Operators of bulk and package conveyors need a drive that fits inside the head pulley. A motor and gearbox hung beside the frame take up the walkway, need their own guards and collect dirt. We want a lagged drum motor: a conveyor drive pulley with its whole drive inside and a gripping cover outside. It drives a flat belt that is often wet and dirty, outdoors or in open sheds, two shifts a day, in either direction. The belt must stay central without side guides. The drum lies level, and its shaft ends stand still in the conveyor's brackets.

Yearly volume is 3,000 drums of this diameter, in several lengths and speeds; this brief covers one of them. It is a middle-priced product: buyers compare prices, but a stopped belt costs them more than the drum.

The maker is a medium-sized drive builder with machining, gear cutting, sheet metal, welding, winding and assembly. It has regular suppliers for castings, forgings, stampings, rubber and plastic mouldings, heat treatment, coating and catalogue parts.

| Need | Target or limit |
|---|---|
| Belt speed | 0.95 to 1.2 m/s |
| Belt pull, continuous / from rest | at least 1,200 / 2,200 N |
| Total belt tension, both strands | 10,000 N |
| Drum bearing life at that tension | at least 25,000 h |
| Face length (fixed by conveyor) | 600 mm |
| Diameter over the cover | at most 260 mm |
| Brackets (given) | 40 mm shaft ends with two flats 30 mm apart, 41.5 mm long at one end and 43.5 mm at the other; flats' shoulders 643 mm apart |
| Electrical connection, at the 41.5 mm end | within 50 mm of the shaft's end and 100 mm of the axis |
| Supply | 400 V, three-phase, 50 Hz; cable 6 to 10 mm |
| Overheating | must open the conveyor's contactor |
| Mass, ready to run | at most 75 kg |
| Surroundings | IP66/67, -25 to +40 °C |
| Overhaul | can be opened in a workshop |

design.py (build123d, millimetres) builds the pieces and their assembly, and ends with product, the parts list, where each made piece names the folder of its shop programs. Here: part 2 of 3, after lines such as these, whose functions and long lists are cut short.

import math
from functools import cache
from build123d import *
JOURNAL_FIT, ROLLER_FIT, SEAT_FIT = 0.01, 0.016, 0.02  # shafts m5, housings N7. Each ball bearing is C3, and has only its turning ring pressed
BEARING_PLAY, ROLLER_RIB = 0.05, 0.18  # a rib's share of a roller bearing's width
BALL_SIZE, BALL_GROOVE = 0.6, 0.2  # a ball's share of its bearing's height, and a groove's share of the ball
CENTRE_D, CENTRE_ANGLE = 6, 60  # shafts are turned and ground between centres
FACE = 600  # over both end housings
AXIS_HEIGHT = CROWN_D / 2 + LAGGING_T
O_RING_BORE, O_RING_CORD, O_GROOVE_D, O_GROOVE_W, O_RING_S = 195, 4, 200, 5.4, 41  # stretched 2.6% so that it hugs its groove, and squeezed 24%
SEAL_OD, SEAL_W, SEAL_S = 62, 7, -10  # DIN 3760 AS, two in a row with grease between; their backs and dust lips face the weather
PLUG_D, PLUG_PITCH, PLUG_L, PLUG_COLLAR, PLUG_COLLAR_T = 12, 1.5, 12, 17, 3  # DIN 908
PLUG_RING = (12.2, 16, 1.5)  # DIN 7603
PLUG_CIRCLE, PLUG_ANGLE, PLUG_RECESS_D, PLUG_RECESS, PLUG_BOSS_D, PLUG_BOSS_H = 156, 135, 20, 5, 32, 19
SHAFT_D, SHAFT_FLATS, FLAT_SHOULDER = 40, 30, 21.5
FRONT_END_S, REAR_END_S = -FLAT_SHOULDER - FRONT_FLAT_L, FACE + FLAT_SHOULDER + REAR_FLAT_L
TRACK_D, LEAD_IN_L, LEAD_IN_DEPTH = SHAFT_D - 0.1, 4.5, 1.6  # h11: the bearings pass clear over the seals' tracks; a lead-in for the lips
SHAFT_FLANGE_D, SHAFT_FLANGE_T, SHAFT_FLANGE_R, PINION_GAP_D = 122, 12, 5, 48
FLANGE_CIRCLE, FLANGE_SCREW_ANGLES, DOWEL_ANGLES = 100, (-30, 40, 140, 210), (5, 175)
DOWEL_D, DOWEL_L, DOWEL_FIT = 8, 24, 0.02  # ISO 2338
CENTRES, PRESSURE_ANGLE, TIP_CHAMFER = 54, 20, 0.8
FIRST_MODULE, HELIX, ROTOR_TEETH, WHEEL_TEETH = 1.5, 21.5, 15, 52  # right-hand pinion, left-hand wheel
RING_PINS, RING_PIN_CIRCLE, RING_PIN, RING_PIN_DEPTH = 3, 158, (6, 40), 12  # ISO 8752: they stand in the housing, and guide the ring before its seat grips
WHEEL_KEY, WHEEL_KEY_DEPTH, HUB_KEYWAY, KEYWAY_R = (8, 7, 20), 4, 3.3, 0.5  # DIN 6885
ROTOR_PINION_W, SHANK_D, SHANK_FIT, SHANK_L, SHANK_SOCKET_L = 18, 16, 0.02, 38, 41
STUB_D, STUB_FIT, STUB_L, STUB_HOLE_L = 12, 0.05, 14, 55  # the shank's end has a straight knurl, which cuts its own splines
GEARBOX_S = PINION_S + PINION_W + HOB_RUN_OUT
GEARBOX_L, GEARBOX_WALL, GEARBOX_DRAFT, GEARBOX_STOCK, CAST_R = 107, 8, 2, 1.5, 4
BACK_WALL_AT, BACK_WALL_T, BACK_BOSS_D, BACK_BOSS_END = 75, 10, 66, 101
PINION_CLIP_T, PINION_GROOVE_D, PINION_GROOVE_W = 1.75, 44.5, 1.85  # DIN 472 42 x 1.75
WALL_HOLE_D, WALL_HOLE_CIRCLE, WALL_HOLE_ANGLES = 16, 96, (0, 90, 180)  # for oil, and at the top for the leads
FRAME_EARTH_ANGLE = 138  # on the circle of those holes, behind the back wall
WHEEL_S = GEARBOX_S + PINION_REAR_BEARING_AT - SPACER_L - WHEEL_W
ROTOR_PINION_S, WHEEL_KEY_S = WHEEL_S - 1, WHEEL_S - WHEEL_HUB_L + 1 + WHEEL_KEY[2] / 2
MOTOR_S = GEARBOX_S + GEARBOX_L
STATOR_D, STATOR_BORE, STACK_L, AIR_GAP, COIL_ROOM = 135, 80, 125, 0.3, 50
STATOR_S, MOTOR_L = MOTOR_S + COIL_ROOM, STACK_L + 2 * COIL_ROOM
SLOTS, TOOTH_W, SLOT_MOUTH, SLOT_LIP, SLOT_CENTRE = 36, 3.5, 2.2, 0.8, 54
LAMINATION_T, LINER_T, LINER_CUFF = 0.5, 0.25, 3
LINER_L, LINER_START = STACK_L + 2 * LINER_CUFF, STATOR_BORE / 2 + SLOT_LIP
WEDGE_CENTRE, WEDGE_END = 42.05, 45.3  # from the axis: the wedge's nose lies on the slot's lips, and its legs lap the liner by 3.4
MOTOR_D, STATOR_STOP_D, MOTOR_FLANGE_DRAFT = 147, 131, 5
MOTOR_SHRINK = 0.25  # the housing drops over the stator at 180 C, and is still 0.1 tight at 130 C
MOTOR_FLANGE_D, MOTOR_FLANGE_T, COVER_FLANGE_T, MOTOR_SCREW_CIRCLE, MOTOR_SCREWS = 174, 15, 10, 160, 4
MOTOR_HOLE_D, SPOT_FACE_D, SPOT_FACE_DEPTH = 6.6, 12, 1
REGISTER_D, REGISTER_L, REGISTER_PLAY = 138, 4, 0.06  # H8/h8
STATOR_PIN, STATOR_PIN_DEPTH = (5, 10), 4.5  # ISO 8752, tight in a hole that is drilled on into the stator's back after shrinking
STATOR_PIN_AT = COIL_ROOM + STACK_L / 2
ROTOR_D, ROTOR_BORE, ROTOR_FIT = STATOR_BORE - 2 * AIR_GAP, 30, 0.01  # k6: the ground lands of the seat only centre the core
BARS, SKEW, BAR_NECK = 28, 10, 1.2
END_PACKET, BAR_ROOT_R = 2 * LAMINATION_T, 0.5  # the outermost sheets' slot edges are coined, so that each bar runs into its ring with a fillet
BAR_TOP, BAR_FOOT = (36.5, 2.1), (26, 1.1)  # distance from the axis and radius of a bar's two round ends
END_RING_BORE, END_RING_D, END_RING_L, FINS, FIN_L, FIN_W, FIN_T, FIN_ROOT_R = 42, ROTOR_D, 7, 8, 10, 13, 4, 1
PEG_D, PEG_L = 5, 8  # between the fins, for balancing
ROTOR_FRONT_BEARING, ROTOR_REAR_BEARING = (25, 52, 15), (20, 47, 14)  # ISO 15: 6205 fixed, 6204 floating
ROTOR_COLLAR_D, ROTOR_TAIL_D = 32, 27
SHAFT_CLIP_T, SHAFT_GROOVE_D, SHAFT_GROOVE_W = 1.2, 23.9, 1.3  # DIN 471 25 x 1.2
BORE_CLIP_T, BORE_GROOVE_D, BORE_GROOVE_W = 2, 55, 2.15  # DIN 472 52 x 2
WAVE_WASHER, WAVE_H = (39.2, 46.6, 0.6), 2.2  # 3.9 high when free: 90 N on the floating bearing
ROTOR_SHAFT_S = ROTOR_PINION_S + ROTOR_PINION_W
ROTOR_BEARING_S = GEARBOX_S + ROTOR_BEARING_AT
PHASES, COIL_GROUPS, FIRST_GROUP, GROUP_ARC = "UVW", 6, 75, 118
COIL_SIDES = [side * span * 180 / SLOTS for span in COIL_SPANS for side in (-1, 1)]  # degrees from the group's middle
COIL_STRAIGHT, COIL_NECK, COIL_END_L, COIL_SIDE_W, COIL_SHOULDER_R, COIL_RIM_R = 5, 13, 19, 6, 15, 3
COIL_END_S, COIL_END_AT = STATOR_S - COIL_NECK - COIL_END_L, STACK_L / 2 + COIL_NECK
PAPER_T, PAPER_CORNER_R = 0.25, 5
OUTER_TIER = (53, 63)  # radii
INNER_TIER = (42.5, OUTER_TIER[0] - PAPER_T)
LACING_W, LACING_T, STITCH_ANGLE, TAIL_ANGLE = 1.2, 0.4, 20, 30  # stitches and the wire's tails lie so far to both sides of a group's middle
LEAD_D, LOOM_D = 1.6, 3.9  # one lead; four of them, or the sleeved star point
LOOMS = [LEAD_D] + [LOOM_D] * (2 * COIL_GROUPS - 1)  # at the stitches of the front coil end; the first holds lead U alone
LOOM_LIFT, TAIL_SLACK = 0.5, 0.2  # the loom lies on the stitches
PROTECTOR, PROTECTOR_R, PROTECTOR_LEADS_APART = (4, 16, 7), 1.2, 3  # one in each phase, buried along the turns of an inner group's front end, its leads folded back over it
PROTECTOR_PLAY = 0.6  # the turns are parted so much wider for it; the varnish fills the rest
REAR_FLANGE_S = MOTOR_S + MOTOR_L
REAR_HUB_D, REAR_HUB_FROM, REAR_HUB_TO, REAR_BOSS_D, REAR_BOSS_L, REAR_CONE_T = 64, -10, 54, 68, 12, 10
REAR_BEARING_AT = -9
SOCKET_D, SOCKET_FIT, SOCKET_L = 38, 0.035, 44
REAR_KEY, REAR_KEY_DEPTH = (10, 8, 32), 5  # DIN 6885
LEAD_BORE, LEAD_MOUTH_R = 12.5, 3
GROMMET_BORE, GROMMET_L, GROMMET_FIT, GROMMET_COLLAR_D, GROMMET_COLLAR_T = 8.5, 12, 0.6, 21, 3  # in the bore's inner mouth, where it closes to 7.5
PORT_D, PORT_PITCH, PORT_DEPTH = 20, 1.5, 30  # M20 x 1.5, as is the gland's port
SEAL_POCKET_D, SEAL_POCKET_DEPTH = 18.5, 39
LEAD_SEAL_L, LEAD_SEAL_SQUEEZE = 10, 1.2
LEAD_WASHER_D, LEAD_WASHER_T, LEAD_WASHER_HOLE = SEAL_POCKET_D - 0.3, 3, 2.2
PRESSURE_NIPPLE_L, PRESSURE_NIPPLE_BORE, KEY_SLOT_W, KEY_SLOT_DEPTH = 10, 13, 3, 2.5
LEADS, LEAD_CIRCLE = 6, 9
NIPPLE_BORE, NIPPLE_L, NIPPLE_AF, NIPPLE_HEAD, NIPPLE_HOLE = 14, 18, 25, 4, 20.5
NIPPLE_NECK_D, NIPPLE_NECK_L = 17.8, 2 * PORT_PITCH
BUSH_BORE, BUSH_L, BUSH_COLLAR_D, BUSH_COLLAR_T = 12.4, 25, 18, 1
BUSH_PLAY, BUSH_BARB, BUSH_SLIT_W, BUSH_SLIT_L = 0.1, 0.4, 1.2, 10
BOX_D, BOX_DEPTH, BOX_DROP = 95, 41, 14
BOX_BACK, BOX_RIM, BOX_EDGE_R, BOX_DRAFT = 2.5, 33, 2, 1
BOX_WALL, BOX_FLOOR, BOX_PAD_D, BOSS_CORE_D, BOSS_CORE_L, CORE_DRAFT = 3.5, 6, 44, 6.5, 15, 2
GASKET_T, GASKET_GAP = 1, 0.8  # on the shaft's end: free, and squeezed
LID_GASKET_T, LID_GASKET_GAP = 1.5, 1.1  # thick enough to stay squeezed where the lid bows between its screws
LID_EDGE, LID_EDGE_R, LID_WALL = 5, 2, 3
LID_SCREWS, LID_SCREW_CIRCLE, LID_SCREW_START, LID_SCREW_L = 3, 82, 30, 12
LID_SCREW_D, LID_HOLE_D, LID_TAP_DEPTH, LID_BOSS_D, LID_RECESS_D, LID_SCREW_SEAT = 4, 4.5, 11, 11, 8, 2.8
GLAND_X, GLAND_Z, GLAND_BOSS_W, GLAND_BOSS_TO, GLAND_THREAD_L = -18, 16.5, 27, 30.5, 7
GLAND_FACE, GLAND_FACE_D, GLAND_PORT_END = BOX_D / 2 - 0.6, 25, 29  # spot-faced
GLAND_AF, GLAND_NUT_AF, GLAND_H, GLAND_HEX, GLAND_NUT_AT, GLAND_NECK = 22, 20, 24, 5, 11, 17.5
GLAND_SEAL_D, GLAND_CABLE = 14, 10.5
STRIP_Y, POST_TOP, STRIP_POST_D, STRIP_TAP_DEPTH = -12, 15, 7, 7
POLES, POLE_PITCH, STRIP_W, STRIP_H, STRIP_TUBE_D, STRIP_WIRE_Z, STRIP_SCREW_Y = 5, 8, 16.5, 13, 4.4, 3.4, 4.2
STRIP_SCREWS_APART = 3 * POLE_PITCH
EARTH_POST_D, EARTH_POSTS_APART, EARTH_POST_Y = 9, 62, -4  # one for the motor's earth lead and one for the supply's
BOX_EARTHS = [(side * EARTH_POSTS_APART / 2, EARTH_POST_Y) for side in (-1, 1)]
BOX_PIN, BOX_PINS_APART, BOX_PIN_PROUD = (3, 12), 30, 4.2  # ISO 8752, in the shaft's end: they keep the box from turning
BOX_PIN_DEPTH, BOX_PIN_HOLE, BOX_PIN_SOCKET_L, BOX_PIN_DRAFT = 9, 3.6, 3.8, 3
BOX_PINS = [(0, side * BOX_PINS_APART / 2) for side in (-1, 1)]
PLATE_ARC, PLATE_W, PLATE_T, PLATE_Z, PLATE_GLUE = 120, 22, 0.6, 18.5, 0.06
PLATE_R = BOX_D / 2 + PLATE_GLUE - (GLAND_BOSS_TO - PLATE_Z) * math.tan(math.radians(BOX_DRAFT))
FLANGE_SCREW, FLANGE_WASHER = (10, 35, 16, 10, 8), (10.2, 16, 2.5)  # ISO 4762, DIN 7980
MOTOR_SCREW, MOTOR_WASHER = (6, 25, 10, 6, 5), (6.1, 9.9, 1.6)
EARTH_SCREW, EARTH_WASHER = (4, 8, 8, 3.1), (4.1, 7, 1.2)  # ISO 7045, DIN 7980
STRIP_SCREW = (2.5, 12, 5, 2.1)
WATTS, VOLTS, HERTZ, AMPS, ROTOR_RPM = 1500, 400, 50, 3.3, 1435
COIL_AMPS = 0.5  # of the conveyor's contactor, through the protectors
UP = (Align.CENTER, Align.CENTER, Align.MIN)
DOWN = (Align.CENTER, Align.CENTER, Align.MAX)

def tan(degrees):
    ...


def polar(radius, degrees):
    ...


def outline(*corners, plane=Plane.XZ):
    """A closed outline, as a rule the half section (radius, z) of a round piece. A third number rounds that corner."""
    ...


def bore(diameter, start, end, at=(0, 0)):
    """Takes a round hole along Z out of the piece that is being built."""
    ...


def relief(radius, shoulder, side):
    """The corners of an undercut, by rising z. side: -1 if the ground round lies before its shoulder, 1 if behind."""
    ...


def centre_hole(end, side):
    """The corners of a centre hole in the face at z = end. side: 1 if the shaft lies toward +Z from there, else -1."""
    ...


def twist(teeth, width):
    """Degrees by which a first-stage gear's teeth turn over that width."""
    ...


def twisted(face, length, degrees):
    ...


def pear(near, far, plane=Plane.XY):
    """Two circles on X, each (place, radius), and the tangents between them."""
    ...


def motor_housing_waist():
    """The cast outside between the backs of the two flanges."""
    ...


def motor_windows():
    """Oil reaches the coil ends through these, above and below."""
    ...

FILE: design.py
def make_motor_housing():
    flange, register, seat, recess = MOTOR_FLANGE_D / 2, REGISTER_D / 2, (STATOR_D - MOTOR_SHRINK) / 2, REGISTER_L + 1
    entry, stop = STATOR_D / 2 + 0.5, STATOR_STOP_D / 2
    end = [(register, recess), (register, 0.5), (register + 0.5, 0), (flange - 0.5, 0), (flange, 0.5)]
    with BuildPart() as housing:
        revolve(outline(
            *end, *motor_housing_waist(), *[(r, MOTOR_L - z) for r, z in end[::-1]], (stop, MOTOR_L - recess),
            (stop, COIL_ROOM + STACK_L), (seat, COIL_ROOM + STACK_L), (seat, COIL_ROOM), (entry, COIL_ROOM - 2), (entry, recess)), Axis.Z)
        add(motor_windows(), mode=Mode.SUBTRACT)
        with PolarLocations(MOTOR_SCREW_CIRCLE / 2, MOTOR_SCREWS, 45):
            bore(MOTOR_SCREW[0], 0, MOTOR_L)
        with Locations(Plane.XZ * Pos(0, STATOR_PIN_AT)):
            bore(STATOR_PIN[0], 0, flange)
    return housing.part


def round_backed(corner, shoulder, back, z):
    """A sketch that is symmetric about X: a straight front between two corners, straight sides, and an arc through x = back."""
    with BuildSketch(Plane.XY.offset(z)) as shape:
        with BuildLine():
            sides = Polyline(shoulder, corner, (corner[0], -corner[1]), (shoulder[0], -shoulder[1]))
            ThreePointArc(sides @ 1, (back, 0), shoulder)
        make_face()
    return shape.sketch


def slot_radius(centre, inset):
    """Of the circle at that distance off the axis that lies so far inside both flanks of a slot."""
    return centre * math.sin(math.pi / SLOTS) - TOOTH_W / 2 - inset


def shut_slot(inset):
    """A slot from the wedge's round nose to its own round back, so much smaller all round."""
    return pear(*((centre, slot_radius(centre, inset)) for centre in (WEDGE_CENTRE, SLOT_CENTRE)))


def slot_outline(inset, start, z=0):
    """A stator slot on +X between parallel teeth, so much smaller all round, from that distance off the axis."""
    half, radius = 180 / SLOTS, slot_radius(SLOT_CENTRE, inset)
    back, y = polar(radius, 90 + half)
    x = SLOT_CENTRE + back
    return round_backed((start, y - (x - start) * tan(half)), (x, y), SLOT_CENTRE + radius, z)


def stator_stack(stock=0):
    """With so much grinding stock outside and in the bore. The laminations are drawn as one solid"""
    with BuildPart() as core:
        with BuildSketch():
            Circle(STATOR_D / 2 + stock)
            Circle(STATOR_BORE / 2 - stock, mode=Mode.SUBTRACT)
            with PolarLocations(0, SLOTS):
                add(slot_outline(0, LINER_START), mode=Mode.SUBTRACT)
            with PolarLocations(STATOR_BORE / 2, SLOTS):
                Rectangle(4 * SLOT_LIP, SLOT_MOUTH, mode=Mode.SUBTRACT)
        extrude(amount=STACK_L)
    return core.part


def make_stator_core():
    with BuildPart() as core:
        add(stator_stack())
        with Locations(Plane.XZ * Pos(0, STATOR_PIN_AT - COIL_ROOM, STATOR_D / 2)):
            bore(STATOR_PIN[0], -STATOR_PIN_DEPTH, 1)
    return core.part


def make_slot_liner():
    """Insulates a slot, and stands out of both its ends."""
    with BuildPart() as liner:
        with BuildSketch(), Locations((-SLOT_CENTRE, 0)):
            add(slot_outline(0, LINER_START))
            add(slot_outline(LINER_T, LINER_START), mode=Mode.SUBTRACT)
        extrude(amount=LINER_L)
    return liner.part


def make_slot_wedge():
    """A channel of the liner's film that shuts a slot behind its lips. Its legs lie inside the liner's, so that wire and iron are 4.5 apart along the film."""
    with BuildPart() as wedge:
        with BuildSketch(), Locations((-WEDGE_CENTRE, 0)):
            add(shut_slot(LINER_T))
            add([shut_slot(2 * LINER_T), slot_outline(0, WEDGE_END)], mode=Mode.SUBTRACT)
        extrude(amount=LINER_L)
    return wedge.part


def coil_group(inner, outer):
    """Centred on +X and on z = 0; its ends arch between the two radii. It is drawn as the room that its wire fills"""
    bend, w, cover = STACK_L / 2 + COIL_STRAIGHT, COIL_SIDE_W / 2, 0.3
    at_bend = slot_outline(LINER_T, WEDGE_CENTRE, bend)
    in_tier = round_backed((inner + cover, w), (outer - cover - w, w), outer - cover, COIL_END_AT)
    with BuildPart() as side:
        with BuildSketch():
            add([shut_slot(2 * LINER_T), slot_outline(LINER_T, WEDGE_END)])
        extrude(amount=bend)
        loft([at_bend, in_tier], ruled=True)
        extrude(in_tier, COIL_RIM_R, dir=(0, 0, 1))
    with BuildPart() as group:
        with BuildSketch(Plane.XZ.rotated((0, 0, -GROUP_ARC / 2))), Locations((inner, COIL_END_AT)):
            Rectangle(outer - inner, COIL_END_L, align=Align.MIN)
        revolve(axis=Axis.Z, revolution_arc=GROUP_ARC)
        fillet(group.edges().filter_by(GeomType.LINE).group_by(Axis.Z)[-1], COIL_SHOULDER_R)
        fillet(group.edges().filter_by(GeomType.CIRCLE) + group.edges().filter_by(GeomType.LINE).group_by(Axis.Z)[0], COIL_RIM_R)
        with Locations([Rot(Z=angle) for angle in COIL_SIDES]):
            add(side.part)
        mirror(about=Plane.XY)
    return group.part


def make_outer_coil_group():
    return coil_group(*OUTER_TIER)


def make_inner_coil_group():
    """The turns of its front end are parted for a protector, whose broad side lies on the outer ones."""
    thick, wide, deep = PROTECTOR
    with BuildPart() as group:
        add(coil_group(*INNER_TIER))
        with BuildSketch(Plane.XY.offset(-COIL_END_AT - COIL_END_L)), Locations(((sum(INNER_TIER) - PROTECTOR_PLAY) / 2, 0)):
            RectangleRounded(thick + PROTECTOR_PLAY, wide + PROTECTOR_PLAY, PROTECTOR_R)
        extrude(amount=deep, mode=Mode.SUBTRACT)
    return group.part


def make_phase_paper():
    """Lies round an inner coil group's end, where the two other phases cross it."""
    with BuildPart() as paper:
        with BuildSketch(Plane.XZ.rotated((0, 0, -GROUP_ARC / 2))), Locations((INNER_TIER[1], 0)):
            Rectangle(PAPER_T, COIL_END_L, align=Align.MIN)
        revolve(axis=Axis.Z, revolution_arc=GROUP_ARC)
        fillet(paper.edges().group_by(SortBy.LENGTH)[0].group_by(Axis.Z)[-1], PAPER_CORNER_R)
    return paper.part


def bars_outline(diameter):
    """All the rotor's slots, each with a narrow neck to the air gap."""
    with BuildSketch() as bars:
        with PolarLocations(0, BARS):
            add(pear(BAR_FOOT, BAR_TOP))
        with PolarLocations(ROTOR_D / 2, BARS):
            Rectangle(2 * BAR_TOP[1], BAR_NECK)
        Circle(diameter / 2, mode=Mode.INTERSECT)
    return bars.sketch


def rotor_lamination(diameter):
    with BuildSketch() as lamination:
        Circle(diameter / 2)
        add(bars_outline(diameter), mode=Mode.SUBTRACT)
    return lamination.face()


@cache
def rotor_end_packet(diameter):
    """The sheets at an end of the core, whose face lies on z = 0."""
    with BuildPart() as packet:
        extrude(rotor_lamination(diameter), END_PACKET, dir=(0, 0, 1))
        fillet(packet.faces().sort_by(Axis.Z)[0].edges().filter_by(lambda edge: edge.center().length < ROTOR_D / 2 - AIR_GAP), BAR_ROOT_R)
    return packet.part


def skewed(section):
    """That section from end packet to end packet."""
    return Pos(Z=END_PACKET) * twisted(section, STACK_L - 2 * END_PACKET, SKEW)


def core_ends():
    return Locations(Pos(), Pos(Z=STACK_L) * Rot(Z=SKEW) * Rot(X=180))


def rotor_stack(diameter, hole):
    """Skewed by one stator slot. The laminations are drawn as one solid"""
    packet = rotor_end_packet(diameter)
    with BuildPart() as core:
        add(skewed(rotor_lamination(diameter)))
        with core_ends():
            add(packet)
        bore(hole, 0, STACK_L)
    return core.part


def make_rotor_core():
    return rotor_stack(ROTOR_D, ROTOR_BORE)


def cage_ends():
    """Both end rings with their stirring fins and balancing pegs."""
    inner, outer, lean = END_RING_BORE / 2, END_RING_D / 2, END_RING_L * tan(3)
    with BuildPart() as ends:
        revolve(outline((inner, STACK_L), (outer, STACK_L), (outer - lean, STACK_L + END_RING_L, 1), (inner + lean, STACK_L + END_RING_L, 1)), Axis.Z)
        with BuildSketch(Plane.XY.offset(STACK_L + END_RING_L)), PolarLocations((inner + outer) / 2, FINS):
            SlotOverall(FIN_W, FIN_T)
        extrude(amount=FIN_L, taper=CORE_DRAFT)
        with BuildSketch(Plane.XY.offset(STACK_L + END_RING_L)), PolarLocations((inner + outer) / 2, FINS, 180 / FINS):
            Circle(PEG_D / 2)
        extrude(amount=PEG_L, taper=CORE_DRAFT)
        ring_face = ends.faces().filter_by(Plane.XY).sort_by(Axis.Z)[1]
        fillet([edge for root in ring_face.inner_wires().sort_by(SortBy.LENGTH)[:-1] for edge in root.edges()], FIN_ROOT_R)
        mirror(about=Plane.XY.offset(STACK_L / 2))
    return ends.part


def make_rotor_cage():
    """Pressure die-cast into the core."""
    with BuildPart() as roots:
        Cylinder(ROTOR_D / 2, END_PACKET, align=UP)
        add(rotor_end_packet(ROTOR_D), mode=Mode.SUBTRACT)
    with BuildPart() as cage:
        add(cage_ends())
        with core_ends():
            add(roots.part)
        add([skewed(bar) for bar in bars_outline(ROTOR_D).faces()])
    return cage.part


def make_rotor_shaft():
    """z = 0 is its nose, which is bored for the pinion's shank."""
    front, rear = ((bearing[0] + JOURNAL_FIT) / 2 for bearing in (ROTOR_FRONT_BEARING, ROTOR_REAR_BEARING))
    collar, seat, tail, groove, socket = ROTOR_COLLAR_D / 2, (ROTOR_BORE + ROTOR_FIT) / 2, ROTOR_TAIL_D / 2, SHAFT_GROOVE_D / 2, SHANK_D / 2
    bearing_at, core_at, journal_at = (s - ROTOR_SHAFT_S for s in (ROTOR_BEARING_S, STATOR_S, REAR_FLANGE_S + REAR_BEARING_AT))
    collar_at, length, stub = bearing_at + ROTOR_FRONT_BEARING[2], journal_at + ROTOR_REAR_BEARING[2], STUB_D / 2
    with BuildPart() as shaft:
        revolve(outline(
            (socket + 0.7, 0), (front - 0.5, 0), (front, 1), (front, bearing_at - SHAFT_GROOVE_W), (groove, bearing_at - SHAFT_GROOVE_W), (groove, bearing_at),
            (front, bearing_at), *relief(front, collar_at, -1), (collar, collar_at), (collar, core_at), *relief(seat, core_at, 1),
            (seat, core_at + STACK_L), (tail, core_at + STACK_L + 5), (tail, journal_at), *relief(rear, journal_at, 1), (rear, length - 1), (rear - 0.5, length),
            *centre_hole(length, -1), (0, STUB_HOLE_L + stub * tan(31)), (stub, STUB_HOLE_L), (stub, SHANK_SOCKET_L + (socket - stub) * tan(31)),
            (socket - 0.1, SHANK_SOCKET_L), (socket, SHANK_SOCKET_L - 1), (socket, 0.7 / tan(CENTRE_ANGLE / 2))), Axis.Z)
    return shaft.part


def rear_flange_inside():
    """The cast hollow between the rear flange's hub and its spigot."""
    hub, mouth, tip = REAR_HUB_D / 2, REGISTER_D / 2 - 7, REAR_HUB_TO - REAR_BOSS_L - REAR_CONE_T
    return [(hub, REAR_HUB_FROM), (hub + (tip - REAR_HUB_FROM) * tan(GEARBOX_DRAFT), tip + 2, 4), (mouth - 0.5, COVER_FLANGE_T - 5, 5), (mouth, -REGISTER_L)]


def make_rear_flange():
    """Closes the motor, and carries the rotor's floating bearing and the rear shaft."""
    boss, flange, register, socket = REAR_BOSS_D / 2, MOTOR_FLANGE_D / 2, (REGISTER_D - REGISTER_PLAY) / 2, SOCKET_D / 2
    seat, floor = ROTOR_REAR_BEARING[1] / 2, REAR_BEARING_AT + ROTOR_REAR_BEARING[2] + WAVE_H
    with BuildPart() as cover:
        revolve(outline(
            (seat + 0.5, REAR_HUB_FROM), *rear_flange_inside(), (register - 0.5, -REGISTER_L), (register, 0.5 - REGISTER_L), (register, 0),
            (flange - 0.5, 0), (flange, 0.5), (flange, COVER_FLANGE_T - 0.5), (flange - 0.5, COVER_FLANGE_T), (register, COVER_FLANGE_T, CAST_R),
            (boss, REAR_HUB_TO - REAR_BOSS_L, CAST_R), (boss, REAR_HUB_TO - 1), (boss - 1, REAR_HUB_TO),
            (socket + 1, REAR_HUB_TO), (socket, REAR_HUB_TO - 1), (socket, floor), (seat, floor), (seat, REAR_HUB_FROM + 1)), Axis.Z)
        with BuildSketch():
            RectangleRounded(socket + HUB_KEYWAY, REAR_KEY[0], KEYWAY_R, align=(Align.MIN, Align.CENTER))
        extrude(amount=REAR_HUB_TO, mode=Mode.SUBTRACT)
        with PolarLocations(MOTOR_SCREW_CIRCLE / 2, MOTOR_SCREWS, 45):
            bore(MOTOR_HOLE_D, 0, COVER_FLANGE_T)
    return cover.part


# ---- Lead seal and terminal box


def make_lead_seal():
    """Squeezed against the shoulder of its pocket, it shuts round each lead and keeps the oil out of the box"""
    with BuildPart() as seal:
        Cylinder(SEAL_POCKET_D / 2, LEAD_SEAL_L, align=UP)
        with PolarLocations(LEAD_CIRCLE / 2, LEADS):
            bore(LEAD_D, 0, LEAD_SEAL_L)
    return seal.part


def make_lead_washer():
    """Presses on the lead seal"""
    with BuildPart() as washer:
        Cylinder(LEAD_WASHER_D / 2, LEAD_WASHER_T, align=UP)
        with PolarLocations(LEAD_CIRCLE / 2, LEADS):
            bore(LEAD_WASHER_HOLE, 0, LEAD_WASHER_T)
    return washer.part


def make_pressure_nipple():
    """Screwed down on the lead seal by a tubular key in its slot"""
    with BuildPart() as nipple:
        Cylinder(PORT_D / 2, PRESSURE_NIPPLE_L, align=UP)
        chamfer(nipple.edges().filter_by(GeomType.CIRCLE), 1)
        bore(PRESSURE_NIPPLE_BORE, 0, PRESSURE_NIPPLE_L)
        Box(PORT_D, KEY_SLOT_W, KEY_SLOT_DEPTH, align=UP, mode=Mode.SUBTRACT)
    return nipple.part


def make_box_nipple():
    """A hollow screw that clamps the box to the shaft's end; z = 0 is under its head"""
    r, hole, neck, flats = PORT_D / 2, NIPPLE_BORE / 2, NIPPLE_NECK_D / 2, NIPPLE_AF / 2
    with BuildPart() as nipple:
        revolve(outline(
            (hole, -NIPPLE_L), (r - 1, -NIPPLE_L), (r, 1 - NIPPLE_L), (r, -NIPPLE_NECK_L), (neck, -NIPPLE_NECK_L), (neck, 0), (flats + 2.5, 0),
            (flats + 2.5, NIPPLE_HEAD - 3 * tan(30)), (flats - 0.5, NIPPLE_HEAD), (hole + 0.5, NIPPLE_HEAD), (hole, NIPPLE_HEAD - 0.5)), Axis.Z)
        with BuildSketch():
            RegularPolygon(flats, 6, major_radius=False)
        extrude(amount=NIPPLE_L, both=True, mode=Mode.INTERSECT)
    return nipple.part


def box_mouth(z):
    """The opening that box, gasket and lid share: round, less the three screw bosses."""
    with BuildSketch(Plane.XY.offset(z)) as mouth:
        Circle(BOX_D / 2 - BOX_WALL)
        with PolarLocations(LID_SCREW_CIRCLE / 2 + LID_BOSS_D / 2, LID_SCREWS, LID_SCREW_START):
            SlotCenterToCenter(LID_BOSS_D, LID_BOSS_D, mode=Mode.SUBTRACT)
        offset(amount=-3)
        offset(amount=3)  # rounds the corners beside the bosses
    return mouth.sketch


def box_casting():
    r, side = BOX_D / 2, GLAND_X - GLAND_BOSS_W / 2
    root, top = (side, -math.sqrt(r**2 - side**2)), Plane.XY.offset(GLAND_BOSS_TO)
    with BuildPart() as box:
        with BuildSketch(top) as body:  # round, with a square corner for the gland
            with BuildLine():
                ThreePointArc((0, -r), (0, r), root)
                Polyline(root, (side, -r), (0, -r))
            make_face()
            fillet(body.vertices().sort_by_distance(root)[0], 8)
            fillet(body.vertices().sort_by_distance((side, -r))[0], 3)
        extrude(amount=GLAND_BOSS_TO - BOX_BACK, dir=(0, 0, -1))
        draft(box.faces().filter_by(Plane.XY, reverse=True), top, -BOX_DRAFT)
        fillet(box.faces().sort_by(Axis.Z)[0].edges(), BOX_EDGE_R)
        with Locations(top):
            Cylinder(r, BOX_RIM - GLAND_BOSS_TO, align=UP)
        with Locations((0, BOX_DROP, GASKET_GAP)):
            Cone(BOX_PAD_D / 2, BOX_PAD_D / 2 + 0.5, BOX_BACK - GASKET_GAP, align=UP)
            with Locations(BOX_PINS):  # blind, so that the box stays sealed
                Cone(BOX_PIN_HOLE / 2, BOX_PIN_HOLE / 2 - BOX_PIN_SOCKET_L * tan(BOX_PIN_DRAFT), BOX_PIN_SOCKET_L, align=UP, mode=Mode.SUBTRACT)
        extrude(box_mouth(BOX_RIM), BOX_FLOOR - BOX_RIM, taper=CORE_DRAFT, mode=Mode.SUBTRACT)
        with BuildSketch(Plane.XY.offset(BOX_FLOOR)):  # posts for the terminal strip and the earth screws
            with Locations((0, STRIP_Y)), GridLocations(STRIP_SCREWS_APART, 0, 2, 1):
                Circle(STRIP_POST_D / 2 + 0.5)
            with Locations(BOX_EARTHS):
                Circle(EARTH_POST_D / 2 + 0.5)
        extrude(amount=POST_TOP - BOX_FLOOR, taper=3)
        fillet(box.faces().filter_by(Plane.XY).filter_by_position(Axis.Z, BOX_FLOOR - 0.1, BOX_FLOOR + 0.1).edges(), 1)
        with Locations((0, 0, BOX_BACK)), PolarLocations(LID_SCREW_CIRCLE / 2, LID_SCREWS, LID_SCREW_START):  # the bosses are cored from behind
            Cone(BOSS_CORE_D / 2, BOSS_CORE_D / 2 - BOSS_CORE_L * tan(CORE_DRAFT), BOSS_CORE_L, align=UP, mode=Mode.SUBTRACT)
    return box.part


def make_terminal_box():
    with BuildPart() as box:
        add(box_casting())
        bore(NIPPLE_HOLE, 0, BOX_FLOOR, (0, BOX_DROP))
        with PolarLocations(LID_SCREW_CIRCLE / 2, LID_SCREWS, LID_SCREW_START):
            bore(LID_SCREW_D, BOX_RIM, BOX_RIM - LID_TAP_DEPTH)
        with Locations((0, STRIP_Y)), GridLocations(STRIP_SCREWS_APART, 0, 2, 1):
            bore(STRIP_SCREW[0], POST_TOP, POST_TOP - STRIP_TAP_DEPTH)
        with Locations(BOX_EARTHS):
            bore(EARTH_SCREW[0], POST_TOP, POST_TOP - EARTH_SCREW[1])
        with Locations(Plane.XZ * Pos(GLAND_X, GLAND_Z)):  # M20 x 1.5, spot-faced
            bore(PORT_D, GLAND_PORT_END, BOX_D / 2)
            bore(GLAND_FACE_D, GLAND_FACE, BOX_D)
    return box.part


def make_box_lid():
    """Slightly domed; z = 0 is its face on the gasket."""
    r, top = BOX_D / 2, BOX_DEPTH - BOX_RIM - LID_GASKET_GAP
    edge = r - LID_EDGE * tan(3)
    dome = (edge**2 + (top - LID_EDGE) ** 2) / 2 / (top - LID_EDGE)
    with BuildPart() as hollow:
        extrude(box_mouth(0), top, taper=5)
        with Locations((0, 0, top - dome)):
            Sphere(dome - LID_WALL, rotation=(90, 0, 0), mode=Mode.INTERSECT)
        fillet(hollow.faces().filter_by(GeomType.SPHERE).edges(), 1)
    with BuildPart() as lid:
        with BuildSketch(Plane.XZ) as half:
            with BuildLine():
                Polyline((0, top), (0, 0), (r, 0), (edge, LID_EDGE))
                RadiusArc((0, top), (edge, LID_EDGE), dome)
            make_face()
            fillet(half.vertices().sort_by_distance((edge, LID_EDGE))[0], LID_EDGE_R)
        revolve(axis=Axis.Z)
        add(hollow.part, mode=Mode.SUBTRACT)
        with PolarLocations(LID_SCREW_CIRCLE / 2, LID_SCREWS, LID_SCREW_START):
            bore(LID_HOLE_D, 0, top)
            bore(LID_RECESS_D, LID_SCREW_SEAT, top)
    return lid.part


def make_lid_gasket():
    with BuildPart() as gasket:
        with BuildSketch():
            Circle(BOX_D / 2)
            add(box_mouth(0), mode=Mode.SUBTRACT)
            with PolarLocations(LID_SCREW_CIRCLE / 2, LID_SCREWS, LID_SCREW_START):
                Circle(LID_HOLE_D / 2, mode=Mode.SUBTRACT)
        extrude(amount=LID_GASKET_T)
    return gasket.part


def flat_ring(inside, outside, thickness):
    with BuildPart() as ring:
        Cylinder(outside / 2, thickness, align=UP)
        bore(inside, 0, thickness)
    return ring.part


def make_shaft_gasket():
    with BuildPart() as gasket:
        add(flat_ring(NIPPLE_HOLE, SHAFT_D, GASKET_T))
        with Locations(BOX_PINS):
            bore(BOX_PIN[0], 0, GASKET_T)
    return gasket.part


def make_rating_plate():
    """Rolled to the box's rim, about Z; its middle lies on +Y."""
    with BuildPart() as plate:
        with BuildSketch(Plane.XZ.rotated((0, 0, 90 - PLATE_ARC / 2))), Locations((PLATE_R + PLATE_T / 2, 0)):
            Rectangle(PLATE_T, PLATE_W)
        revolve(axis=Axis.Z, revolution_arc=PLATE_ARC)
    return plate.part


# ---- Bought parts


def make_ball_bearing_inner(d, outside, width):
    mean, ball = (d + outside) / 4, BALL_SIZE * (outside - d) / 2
    with BuildPart() as ring, Locations((0, 0, width / 2)):
        Cylinder(mean - (0.5 - BALL_GROOVE) * ball, width)
        Cylinder(d / 2, width, mode=Mode.SUBTRACT)
        chamfer(ring.edges().filter_by(GeomType.CIRCLE).group_by(SortBy.RADIUS)[0], 0.5)
        Torus(mean, ball / 2 + 2 * BEARING_PLAY, mode=Mode.SUBTRACT)
    return ring.part


def make_ball_bearing_outer(d, outside, width, sealed=False):
    """Open for the oil, or sealed with its grease. Its balls are drawn as the room that they run in"""
    mean, ball = (d + outside) / 4, BALL_SIZE * (outside - d) / 2
    with BuildPart() as ring, Locations((0, 0, width / 2)):
        Cylinder(outside / 2, width)
        chamfer(ring.edges().filter_by(GeomType.CIRCLE), 0.3)
        Cylinder(mean + (0.5 - BALL_GROOVE) * ball, width, mode=Mode.SUBTRACT)
        Torus(mean, ball / 2)
        if sealed:
            with Locations((0, 0, 0.3 - width / 2), (0, 0, width / 2 - 1.3)):
                add(flat_ring(2 * (mean - (0.5 - BALL_GROOVE) * ball + BEARING_PLAY), 2 * mean + ball, 1))
    return ring.part


def make_roller_bearing_inner(d, outside, width):
    """Type NJ: one rib, at z = width, takes the thrust."""
    r, roller, rib = d / 2, (outside - d) / 4, ROLLER_RIB * width
    race = r + roller / 2 - BEARING_PLAY
    with BuildPart() as ring:
        revolve(outline((r + 0.7, 0), (race - 0.5, 0), (race, 2), (race, width - rib), (race + roller / 5, width - rib), (race + roller / 5, width),
                        (r + 0.7, width), (r, width - 0.7), (r, 0.7)), Axis.Z)
    return ring.part


def make_roller_bearing_outer(d, outside, width, rollers):
    """With its two ribs, rollers and cage."""
    mean, roller, rib = (d + outside) / 4, (outside - d) / 4, ROLLER_RIB * width
    with BuildPart() as ring, Locations((0, 0, width / 2)):
        Cylinder(outside / 2, width)
        chamfer(ring.edges().filter_by(GeomType.CIRCLE), 1.1)
        Cylinder(mean + 0.3 * roller, width, mode=Mode.SUBTRACT)
        Cylinder(mean + roller / 2 - BEARING_PLAY, width - 2 * rib, mode=Mode.SUBTRACT)
        Cylinder(mean + 0.1 * roller, width - rib)
        Cylinder(mean - 0.1 * roller, width, mode=Mode.SUBTRACT)
        with PolarLocations(mean, rollers):
            Cylinder(roller / 2, width - 2 * (rib + BEARING_PLAY))
    return ring.part

def make_lip_seal():
    """DIN 3760 AS; its back, with the dust lip, lies on z = 0."""
    r, h, w = TRACK_D / 2, (SEAL_OD - TRACK_D) / 2, SEAL_W
    case = [(0.93, 0), (1, 0.1), (1, 0.9), (0.93, 1), (0.76, 1), (0.72, 0.95), (0.72, 0.28)]
    lip = [(0.3, 0.28), (0.25, 0.42), (0.3, 0.56), (0.3, 0.76), (0.36, 0.8), (0.36, 0.88), (0.3, 0.95), (0.23, 0.95), (0, 0.72), (0.205, 0.28)]
    dust_lip = [(0.205, 0.18), (0, 0.1), (0, 0.04), (0.22, 0)]
    with BuildPart() as seal:
        with BuildSketch(Plane.XZ):
            Polygon(*[(r + a * h, b * w) for a, b in case], *[(r + a * w, b * w) for a, b in lip + dust_lip], align=None)
            with Locations((r + 0.34 * w, 0.66 * w)):
                Circle(0.07 * w)  # the garter spring
        revolve(axis=Axis.Z)
    return seal.part


def make_o_ring():
    """Drawn stretched onto its groove and round, as it is before the shell squeezes it"""
    with BuildPart() as ring:
        Torus((O_GROOVE_D + O_RING_CORD) / 2, O_RING_CORD / 2)
    return ring.part


def socket_head(d, length, head, height, key, depth):
    with BuildPart() as screw:
        revolve(outline((0, -length), (d / 2 - 0.6, -length), (d / 2, 0.6 - length), (d / 2, 0),
                        (head / 2, 0), (head / 2, height - 0.5), (head / 2 - 0.5, height), (0, height)), Axis.Z)
        with BuildSketch(Plane.XY.offset(height)):
            RegularPolygon(key / 2, 6, major_radius=False)
        extrude(amount=-depth, mode=Mode.SUBTRACT)
    return screw.part


def make_oil_plug():
    return socket_head(PLUG_D, PLUG_L, PLUG_COLLAR, PLUG_COLLAR_T, 6, 7)


def make_magnetic_plug():
    with BuildPart() as plug:
        add(make_oil_plug())
        with Locations((0, 0, -PLUG_L)):
            Cylinder(3, 6, align=DOWN)
    return plug.part


def make_socket_screw(d, length, head, height, key):
    return socket_head(d, length, head, height, key, 0.55 * height)


def make_pan_screw(d, length, head, height):
    with BuildPart() as screw:
        revolve(outline((0, -length), (0.38 * d, -length), (d / 2, 0.12 * d - length), (d / 2, 0), (head / 2, 0), (head / 2, height, 0.55 * height), (0, height)), Axis.Z)
        with Locations((0, 0, height)), PolarLocations(0, 2, angular_range=180):
            Box(head / 2, d / 5, 0.6 * height, align=DOWN, mode=Mode.SUBTRACT)
    return screw.part


def make_lid_screw():
    """ISO 1207 M4, slotted."""
    with BuildPart() as screw:
        revolve(outline((0, -LID_SCREW_L), (1.5, -LID_SCREW_L), (2, 0.5 - LID_SCREW_L), (2, 0), (3.5, 0), (3.5, 2.6, 0.6), (0, 2.6)), Axis.Z)
        with Locations((0, 0, 2.6)):
            Box(8, 1.2, 1.2, align=DOWN, mode=Mode.SUBTRACT)
    return screw.part


def make_spring_washer(inside, outside, thickness):
    with BuildPart() as washer:
        add(flat_ring(inside, outside, thickness))
        with Locations(Location((outside / 2, 0, thickness / 2), (30, 0, 0))):
            Box(outside / 2, 0.3, 4 * thickness, mode=Mode.SUBTRACT)
    return washer.part


def make_dowel():
    with BuildPart() as pin:
        Cylinder(DOWEL_D / 2, DOWEL_L, align=UP)
        chamfer(pin.edges().filter_by(GeomType.CIRCLE), 0.8)
    return pin.part


def make_spring_pin(d, length):
    with BuildPart() as pin:
        Cylinder(d / 2, length, align=DOWN)
        chamfer(pin.edges().filter_by(GeomType.CIRCLE), d / 10)
        bore(0.6 * d, 0, -length)
        Box(0.12 * d, d, length, align=(Align.CENTER, Align.MAX, Align.MAX), mode=Mode.SUBTRACT)
    return pin.part


def make_key(width, height, length):
    with BuildPart() as key:
        with BuildSketch():
            SlotOverall(length, width)
        extrude(amount=height)
        chamfer(key.faces().filter_by(Plane.XY).edges(), 0.4)
    return key.part


def make_shaft_circlip():
    inner, back, lug, gap = SHAFT_GROOVE_D / 2, 3, 4.4, 4
    with BuildPart() as ring:
        with BuildSketch():
            with Locations((0, 0.2 * back)):
                Circle(inner + 0.8 * back)
            Rectangle(3 * gap, inner + lug, align=(Align.CENTER, Align.MAX))
            Circle(inner + lug, mode=Mode.INTERSECT)
            Circle(inner, mode=Mode.SUBTRACT)
            Rectangle(gap, 2 * inner, align=(Align.CENTER, Align.MAX), mode=Mode.SUBTRACT)
            with Locations(polar(inner + lug / 2, 254), polar(inner + lug / 2, 286)):
                Circle(1, mode=Mode.SUBTRACT)
        extrude(amount=SHAFT_CLIP_T)
    return ring.part


def bore_circlip(outer, thickness, back, lug, gap, eye_angle):
    eyes = [polar(outer - lug / 2 - 0.5, 270 + side * eye_angle) for side in (-1, 1)]
    with BuildPart() as ring:
        with BuildSketch():
            Circle(outer)
            with Locations((0, -0.2 * back)):
                Circle(outer - 0.8 * back, mode=Mode.SUBTRACT)
            with Locations(*eyes):
                Circle(lug / 2 - 0.5)
                Circle(1.25, mode=Mode.SUBTRACT)
            Rectangle(gap, 2 * outer, align=(Align.CENTER, Align.MAX), mode=Mode.SUBTRACT)
        extrude(amount=thickness)
    return ring.part


def make_bore_circlip():
    return bore_circlip(BORE_GROOVE_D / 2, BORE_CLIP_T, back=4.7, lug=6.7, gap=7.6, eye_angle=17)


def make_pinion_circlip():
    return bore_circlip(PINION_GROOVE_D / 2, PINION_CLIP_T, back=4.1, lug=5.9, gap=9, eye_angle=21)


def make_wave_washer():
    """Three waves, at its working height."""
    wave = (WAVE_H - WAVE_WASHER[2]) / 2
    rims = [Edge.make_spline([(*polar(d / 2, a), wave + polar(wave, 3 * a)[0]) for a in range(0, 360, 10)], periodic=True) for d in WAVE_WASHER[:2]]
    with BuildPart() as washer:
        extrude(Face.make_surface_from_curves(*rims), amount=WAVE_WASHER[2], dir=(0, 0, 1))
    return washer.part


def make_lacing():
    """Tape that is stitched round both tiers of a coil end, and runs on outside from stitch to stitch."""
    inner, outer = INNER_TIER[0], OUTER_TIER[1]
    with BuildPart() as stitch:
        with BuildSketch(Plane.XZ), Locations(((inner + outer) / 2, 0)):
            RectangleRounded(outer - inner + 2 * LACING_T, COIL_END_L + 2 * LACING_T, COIL_RIM_R + LACING_T)
            RectangleRounded(outer - inner, COIL_END_L, COIL_RIM_R, mode=Mode.SUBTRACT)
        extrude(amount=LACING_W / 2, both=True)
    with BuildPart() as lacing, Locations((0, 0, COIL_END_L / 2)):
        Cylinder(outer + 1.25 * LACING_T, LACING_W)
        Cylinder(outer + 0.25 * LACING_T, LACING_W, mode=Mode.SUBTRACT)
        with PolarLocations(0, COIL_GROUPS), Locations(Rot(Z=-STITCH_ANGLE), Rot(Z=STITCH_ANGLE)):
            add(stitch.part)
    return lacing.part


def make_connection_lacing():
    """On the front coil end each stitch also takes a hitch round the loom of leads, links and star point."""
    with BuildPart() as lacing:
        add(make_lacing())
        for angle, loom in zip(STITCH_ANGLES, LOOMS):
            with BuildSketch(Plane.XZ.rotated((0, 0, FIRST_GROUP - angle))), Locations((OUTER_TIER[0], COIL_END_L + LOOM_LIFT + loom / 2)):
                Circle(loom / 2 + LACING_T)
                Circle(loom / 2, mode=Mode.SUBTRACT)
            extrude(amount=LACING_W / 2, both=True)
    return lacing.part


def make_thermal_protector():
    with BuildPart() as protector:
        Box(*PROTECTOR, align=UP)
        fillet(protector.edges().filter_by(Axis.Z), PROTECTOR_R)
    return protector.part


def make_lead_grommet():
    """Keeps the sleeved leads, which slide through it freely, off the front shaft's mouth; z = 0 is under its collar"""
    r, hole, collar = (LEAD_BORE + GROMMET_FIT) / 2, GROMMET_BORE / 2, GROMMET_COLLAR_D / 2
    with BuildPart() as grommet:
        revolve(outline((hole, -GROMMET_L), (r - 0.7, -GROMMET_L), (r, 2 - GROMMET_L), (r, 0, LEAD_MOUTH_R), (collar, 0),
                        (collar, GROMMET_COLLAR_T, 1.5), (hole, GROMMET_COLLAR_T, LEAD_MOUTH_R)), Axis.Z)
    return grommet.part


def make_insulating_bush():
    """Keeps the leads off the box nipple's edges; its four barbed fingers snap behind the nipple's end."""
    r, hole, collar, catch = (NIPPLE_BORE - BUSH_PLAY) / 2, BUSH_BORE / 2, BUSH_COLLAR_D / 2, -NIPPLE_HEAD - NIPPLE_L - 2 * BUSH_PLAY
    with BuildPart() as bush:
        revolve(outline((hole, -BUSH_L), (r - 0.2, -BUSH_L), (NIPPLE_BORE / 2 + BUSH_BARB, catch), (r, catch), (r, 0),
                        (collar, 0), (collar, BUSH_COLLAR_T), (hole, BUSH_COLLAR_T, 1.5)), Axis.Z)
        with Locations((0, 0, -BUSH_L)), PolarLocations(0, 2, 45, 180):
            Box(BUSH_COLLAR_D, BUSH_SLIT_W, BUSH_SLIT_L, align=UP, mode=Mode.SUBTRACT)
    return bush.part


def gland_hexagon(flats, z, height):
    with BuildPart() as hexagon:
        with Locations((0, 0, z)):
            Cylinder(0.555 * flats, height, align=UP)
        chamfer(hexagon.edges().filter_by(GeomType.CIRCLE), 0.8)
        with BuildSketch(Plane.XY.offset(z)):
            RegularPolygon(flats / 2, 6, major_radius=False)
        extrude(amount=height, mode=Mode.INTERSECT)
    return hexagon.part


def make_gland_body():
    """Its own O-ring, which seals under the hexagon, is left out"""
    r, top, way = PORT_D / 2, 0.7 * GLAND_H, GLAND_CABLE / 2 + 0.4
    with BuildPart() as body:
        add(gland_hexagon(GLAND_AF, 0, GLAND_HEX))
        revolve(outline((0, -GLAND_THREAD_L), (r - 0.7, -GLAND_THREAD_L), (r, 0.7 - GLAND_THREAD_L), (r, 1), (GLAND_NECK / 2, 1), (GLAND_NECK / 2, top), (0, top)), Axis.Z)
        bore(2 * way, -GLAND_THREAD_L, top)
        bore(GLAND_SEAL_D, GLAND_NUT_AT, top)
    return body.part


def make_gland_seal():
    r, cable = GLAND_SEAL_D / 2 - 0.05, GLAND_CABLE / 2
    with BuildPart() as seal:
        revolve(outline((cable, GLAND_NUT_AT), (r, GLAND_NUT_AT), (r, 0.75 * GLAND_H), (cable + 0.6, GLAND_H - 1.5), (cable, GLAND_H - 1.5)), Axis.Z)
    return seal.part


def make_gland_nut():
    r, thread, mouth = GLAND_NUT_AF / 2 - 0.2, GLAND_NECK / 2 + 0.05, GLAND_CABLE / 2 + 0.7
    with BuildPart() as nut:
        add(gland_hexagon(GLAND_NUT_AF, GLAND_NUT_AT, 9))
        revolve(outline((0, GLAND_NUT_AT), (r, GLAND_NUT_AT), (r, GLAND_H, 2.5), (0, GLAND_H)), Axis.Z)
        revolve(outline((0, GLAND_NUT_AT), (thread, GLAND_NUT_AT), (thread, 0.72 * GLAND_H), (GLAND_SEAL_D / 2, 0.75 * GLAND_H),
                        (mouth, GLAND_H - 1.5), (mouth, GLAND_H), (0, GLAND_H)), Axis.Z, mode=Mode.SUBTRACT)
    return nut.part


def make_strip_housing():
    with BuildPart() as housing:
        Box(POLES * POLE_PITCH - 3, 5.1, 2.5, align=UP)
        with GridLocations(POLE_PITCH, 0, POLES, 1):
            Box(POLE_PITCH - 1, STRIP_W, STRIP_WIRE_Z + 3, align=UP)
        with GridLocations(POLE_PITCH, 2 * STRIP_SCREW_Y, POLES, 2):
            Cylinder(3.05, STRIP_H, align=UP)
            bore(3.5, STRIP_WIRE_Z, STRIP_H)
            bore(4.5, STRIP_WIRE_Z + STRIP_TUBE_D / 2, STRIP_H)
        with GridLocations(POLE_PITCH, 0, POLES - 1, 1):
            bore(2.7, 0, STRIP_H)
        with Locations((0, 0, STRIP_WIRE_Z)), GridLocations(POLE_PITCH, 0, POLES, 1):
            Cylinder(STRIP_TUBE_D / 2 + 0.03, STRIP_W, rotation=(90, 0, 0), mode=Mode.SUBTRACT)
    return housing.part


def make_strip_tubes():
    with BuildPart() as tubes:
        with Locations((0, 0, STRIP_WIRE_Z)), GridLocations(POLE_PITCH, 0, POLES, 1):
            Cylinder(STRIP_TUBE_D / 2, STRIP_W - 4, rotation=(90, 0, 0))
            Cylinder(1.4, STRIP_W, rotation=(90, 0, 0), mode=Mode.SUBTRACT)
        with GridLocations(POLE_PITCH, 2 * STRIP_SCREW_Y, POLES, 2):
            bore(2.56, STRIP_WIRE_Z, STRIP_H)
    return tubes.part


def make_strip_screws():
    with BuildPart() as screws:
        with Locations((0, 0, STRIP_H - 1.5)), GridLocations(POLE_PITCH, 2 * STRIP_SCREW_Y, POLES, 2):
            Cylinder(1.25, STRIP_H - 2.9 - STRIP_WIRE_Z, align=DOWN)
            Cylinder(2, 1.75, align=DOWN)
            Box(5, 0.8, 1.8, mode=Mode.SUBTRACT)
    return screws.part


# ---- Places

AXIS = Plane(origin=(0, 0, AXIS_HEIGHT), x_dir=(-1, 0, 0), z_dir=(0, 1, 0)).location  # Z is the station, Y points up
FLIP = Rot(Y=180)


def on_axis(s, x=0, y=0):
    return AXIS * Pos(x, y, s)


FRONT = AXIS * Rot(Z=-90)  # a gap of the ring gear faces the output pinion
REAR = on_axis(FACE) * FLIP * Rot(Z=90 - PLUG_ANGLE)  # the filler is at the top
LAYSHAFT = on_axis(0, y=-CENTRES) * Rot(Z=-90)
ROTOR = AXIS * Rot(Z=-90 + 180 / ROTOR_TEETH - twist(ROTOR_TEETH, WHEEL_S - ROTOR_PINION_S))
BOX = on_axis(FRONT_END_S, y=-BOX_DROP) * FLIP
GLAND = BOX * Pos(GLAND_X, -GLAND_FACE, GLAND_Z) * Rot(X=90)
STRIP = BOX * Pos(0, STRIP_Y, POST_TOP)
LEAD_SEAL_S = FRONT_END_S + SEAL_POCKET_DEPTH - LEAD_SEAL_L + LEAD_SEAL_SQUEEZE  # its outer face, squeezed
HOUSINGS = (FRONT, REAR)
PORTS = [REAR * port * Pos(Z=PLUG_RECESS) * FLIP for port in PolarLocations(PLUG_CIRCLE / 2, 2, PLUG_ANGLE)]
GROUP_ANGLES = [FIRST_GROUP + 360 * k / COIL_GROUPS for k in range(COIL_GROUPS)]  # outer and inner tier in turn
GROUP_PLACES = [on_axis(STATOR_S + STACK_L / 2) * Rot(Z=angle) for angle in GROUP_ANGLES]
STITCH_ANGLES = [angle + side * STITCH_ANGLE for angle in GROUP_ANGLES for side in (-1, 1)]
COIL_ENDS = [Rot(X=turn) * Pos(Z=COIL_END_AT) for turn in (180, 0)]  # front and rear, from a group's middle
SLOT_PLACES = [group * Rot(Z=side) * Pos(Z=-LINER_L / 2) for group in GROUP_PLACES for side in COIL_SIDES]
FLANGE_SEATS = [on_axis(GEARBOX_S - SHAFT_FLANGE_T, *polar(FLANGE_CIRCLE / 2, angle)) * FLIP for angle in FLANGE_SCREW_ANGLES]
MOTOR_SEATS = [
    face * seat
    for face in (on_axis(MOTOR_S - COVER_FLANGE_T) * FLIP, on_axis(REAR_FLANGE_S + COVER_FLANGE_T))
    for seat in PolarLocations(MOTOR_SCREW_CIRCLE / 2, MOTOR_SCREWS, 45)
]
EARTH_SEATS = [on_axis(GEARBOX_S + BACK_WALL_AT + BACK_WALL_T, *polar(WALL_HOLE_CIRCLE / 2, FRAME_EARTH_ANGLE)),
               *[BOX * Pos(*post, POST_TOP) for post in BOX_EARTHS]]


def point(place, x=0, y=0, z=0):
    return [round(v, 3) for v in (place * Pos(x, y, z)).position]


def way(place, x=0, y=0, z=0):
    return [round(v, 6) for v in (place * Pos(x, y, z)).position - place.position]


def copies(name, *numbers):
    """copies("Pin", 3) is Pin-1 to Pin-3; copies("Pin", 2, 3) begins at Pin-2."""
    return [f"{name}-{k}" for k in range(numbers[0] if len(numbers) > 1 else 1, numbers[-1] + 1)]


def rings(bearing):
    return [f"{bearing} inner ring-1", f"{bearing} outer ring-1"]


def made(name, material, finish, **more):
    return {name: {"folder": name.lower().replace(" ", "_"), "material": material, "finish": finish, **more}}


def bought(name, sold_as, material=None, finish=None, grams=None, **more):
    own = {"material": material, "finish": finish, "grams": grams} if material else {}
    return {name: {"bought": sold_as, **own, **more}}


def thread(d, pitch, start, end, male=False):
    return {"male": male, "d": d, "pitch": pitch, "from": list(start), "to": list(end)}


def lead_wire(colour):
    return f"0.75 mm2 {colour} PTFE 600 V"


def put(what, side, travel, **more):
    return {"put": [what] if isinstance(what, str) else what, "from": side, "travel": travel, **more}


# ---- Connections on the front coil end


def on_coil_end(radius, degrees, height=0):
    """A place whose Y runs on round the axis."""
    return on_axis(COIL_END_S - height) * Rot(Z=degrees) * Pos(radius)


def group_copy(k):
    return f"{'Inner' if k % 2 else 'Outer'} coil group-{k // 2 + 1}"


def tier_radius(k):
    return sum(INNER_TIER if k % 2 else OUTER_TIER) / 2


def at_stitch(n):
    return on_coil_end(OUTER_TIER[0], STITCH_ANGLES[n], LOOM_LIFT + LOOMS[n] / 2)


def tail(copy, place, n):
    """The end of a wire that comes out of the coil end there, and the length of its arc to stitch n."""
    stitch = at_stitch(n)
    chord = stitch.position - place.position
    along = Vector(way(stitch, y=1))
    bend = math.acos(abs(along.dot(chord)) / chord.length)
    out = 2 * math.cos(bend) * chord.normalized() - along * math.copysign(1, along.dot(chord))
    return {"on": copy, "by": "lead", "at": point(place), "out": [round(v, 3) for v in out]}, round(chord.length * bend / math.sin(bend) + TAIL_SLACK, 1)


def coil_connections():
    """Ends, holds, runs and wires of the loom that runs round the coil end, tied at every stitch. The last one holds the star point's crimp."""
    last = len(STITCH_ANGLES) - 1
    names = [*(f"stitch {n + 1}" for n in range(last)), "star"]
    places = [{"at": point(at_stitch(n)), "along": way(at_stitch(n), y=1)} for n in range(last + 1)]
    holds = {name: {"by": "Connection lacing-1", "after": "Connection lacing-1", **place} for name, place in zip(names[:-1], places)}
    ends = {"star": {"by": "splice", **places[-1]}}
    runs = [[names[n], round(math.radians(STITCH_ANGLES[n + 1] - STITCH_ANGLES[n]) * OUTER_TIER[0], 1), names[n + 1]] for n in range(1, last)]
    for k, angle in enumerate(GROUP_ANGLES):
        for side, end, beside in ((-1, "in", 2 * k), (1, "out", 2 * k + 1)):
            name, n = f"group {k + 1} {end}", min(max(beside + side, 0), last)
            ends[name], length = tail(group_copy(k), on_coil_end(tier_radius(k), angle + side * TAIL_ANGLE), n)
            runs.append([name, length, names[n]])
            if k % 2:
                name, n = f"protector {k // 2 + 1} {end}", min(beside, last - 1)
                ends[name], length = tail(f"Thermal protector-{k // 2 + 1}", on_coil_end(tier_radius(k), angle) * Pos(Y=side * PROTECTOR_LEADS_APART / 2), n)
                runs.append([name, length, names[n]])
    wires = []
    for k, phase in enumerate(PHASES, 1):
        opposite = k + len(PHASES)
        wires.append([f"{phase} link", f"group {k} out.1", f"group {opposite} in.1", lead_wire("yellow"), AMPS])
        wires.append(["star", f"group {opposite} out.1", "star.1", lead_wire("yellow"), AMPS])
        if k > 1:
            wires.append([f"T link {k - 1}", f"protector {k - 1} out.1", f"protector {k} in.1", lead_wire("white"), COIL_AMPS])
    return ends, holds, runs, wires


if __name__ == "__main__":
    lip_seal, o_ring, ring_pin, plug_ring = make_lip_seal(), make_o_ring(), make_spring_pin(*RING_PIN), flat_ring(*PLUG_RING)
    slot_liner, slot_wedge, dowel = make_slot_liner(), make_slot_wedge(), make_dowel()
    outer_group, inner_group, phase_paper, protector = make_outer_coil_group(), make_inner_coil_group(), make_phase_paper(), make_thermal_protector()
    flange_screw, flange_washer = make_socket_screw(*FLANGE_SCREW), make_spring_washer(*FLANGE_WASHER)
    motor_screw, motor_washer = make_socket_screw(*MOTOR_SCREW), make_spring_washer(*MOTOR_WASHER)
    earth_screw, earth_washer = make_pan_screw(*EARTH_SCREW), make_spring_washer(*EARTH_WASHER)
    strip_screw, lid_screw, box_pin = make_pan_screw(*STRIP_SCREW), make_lid_screw(), make_spring_pin(*BOX_PIN)
    key_on_shaft = Rot(Y=90)  # a key's underside on the floor of a keyway at +X
    lid_place = BOX * Pos(Z=BOX_RIM + LID_GASKET_GAP)
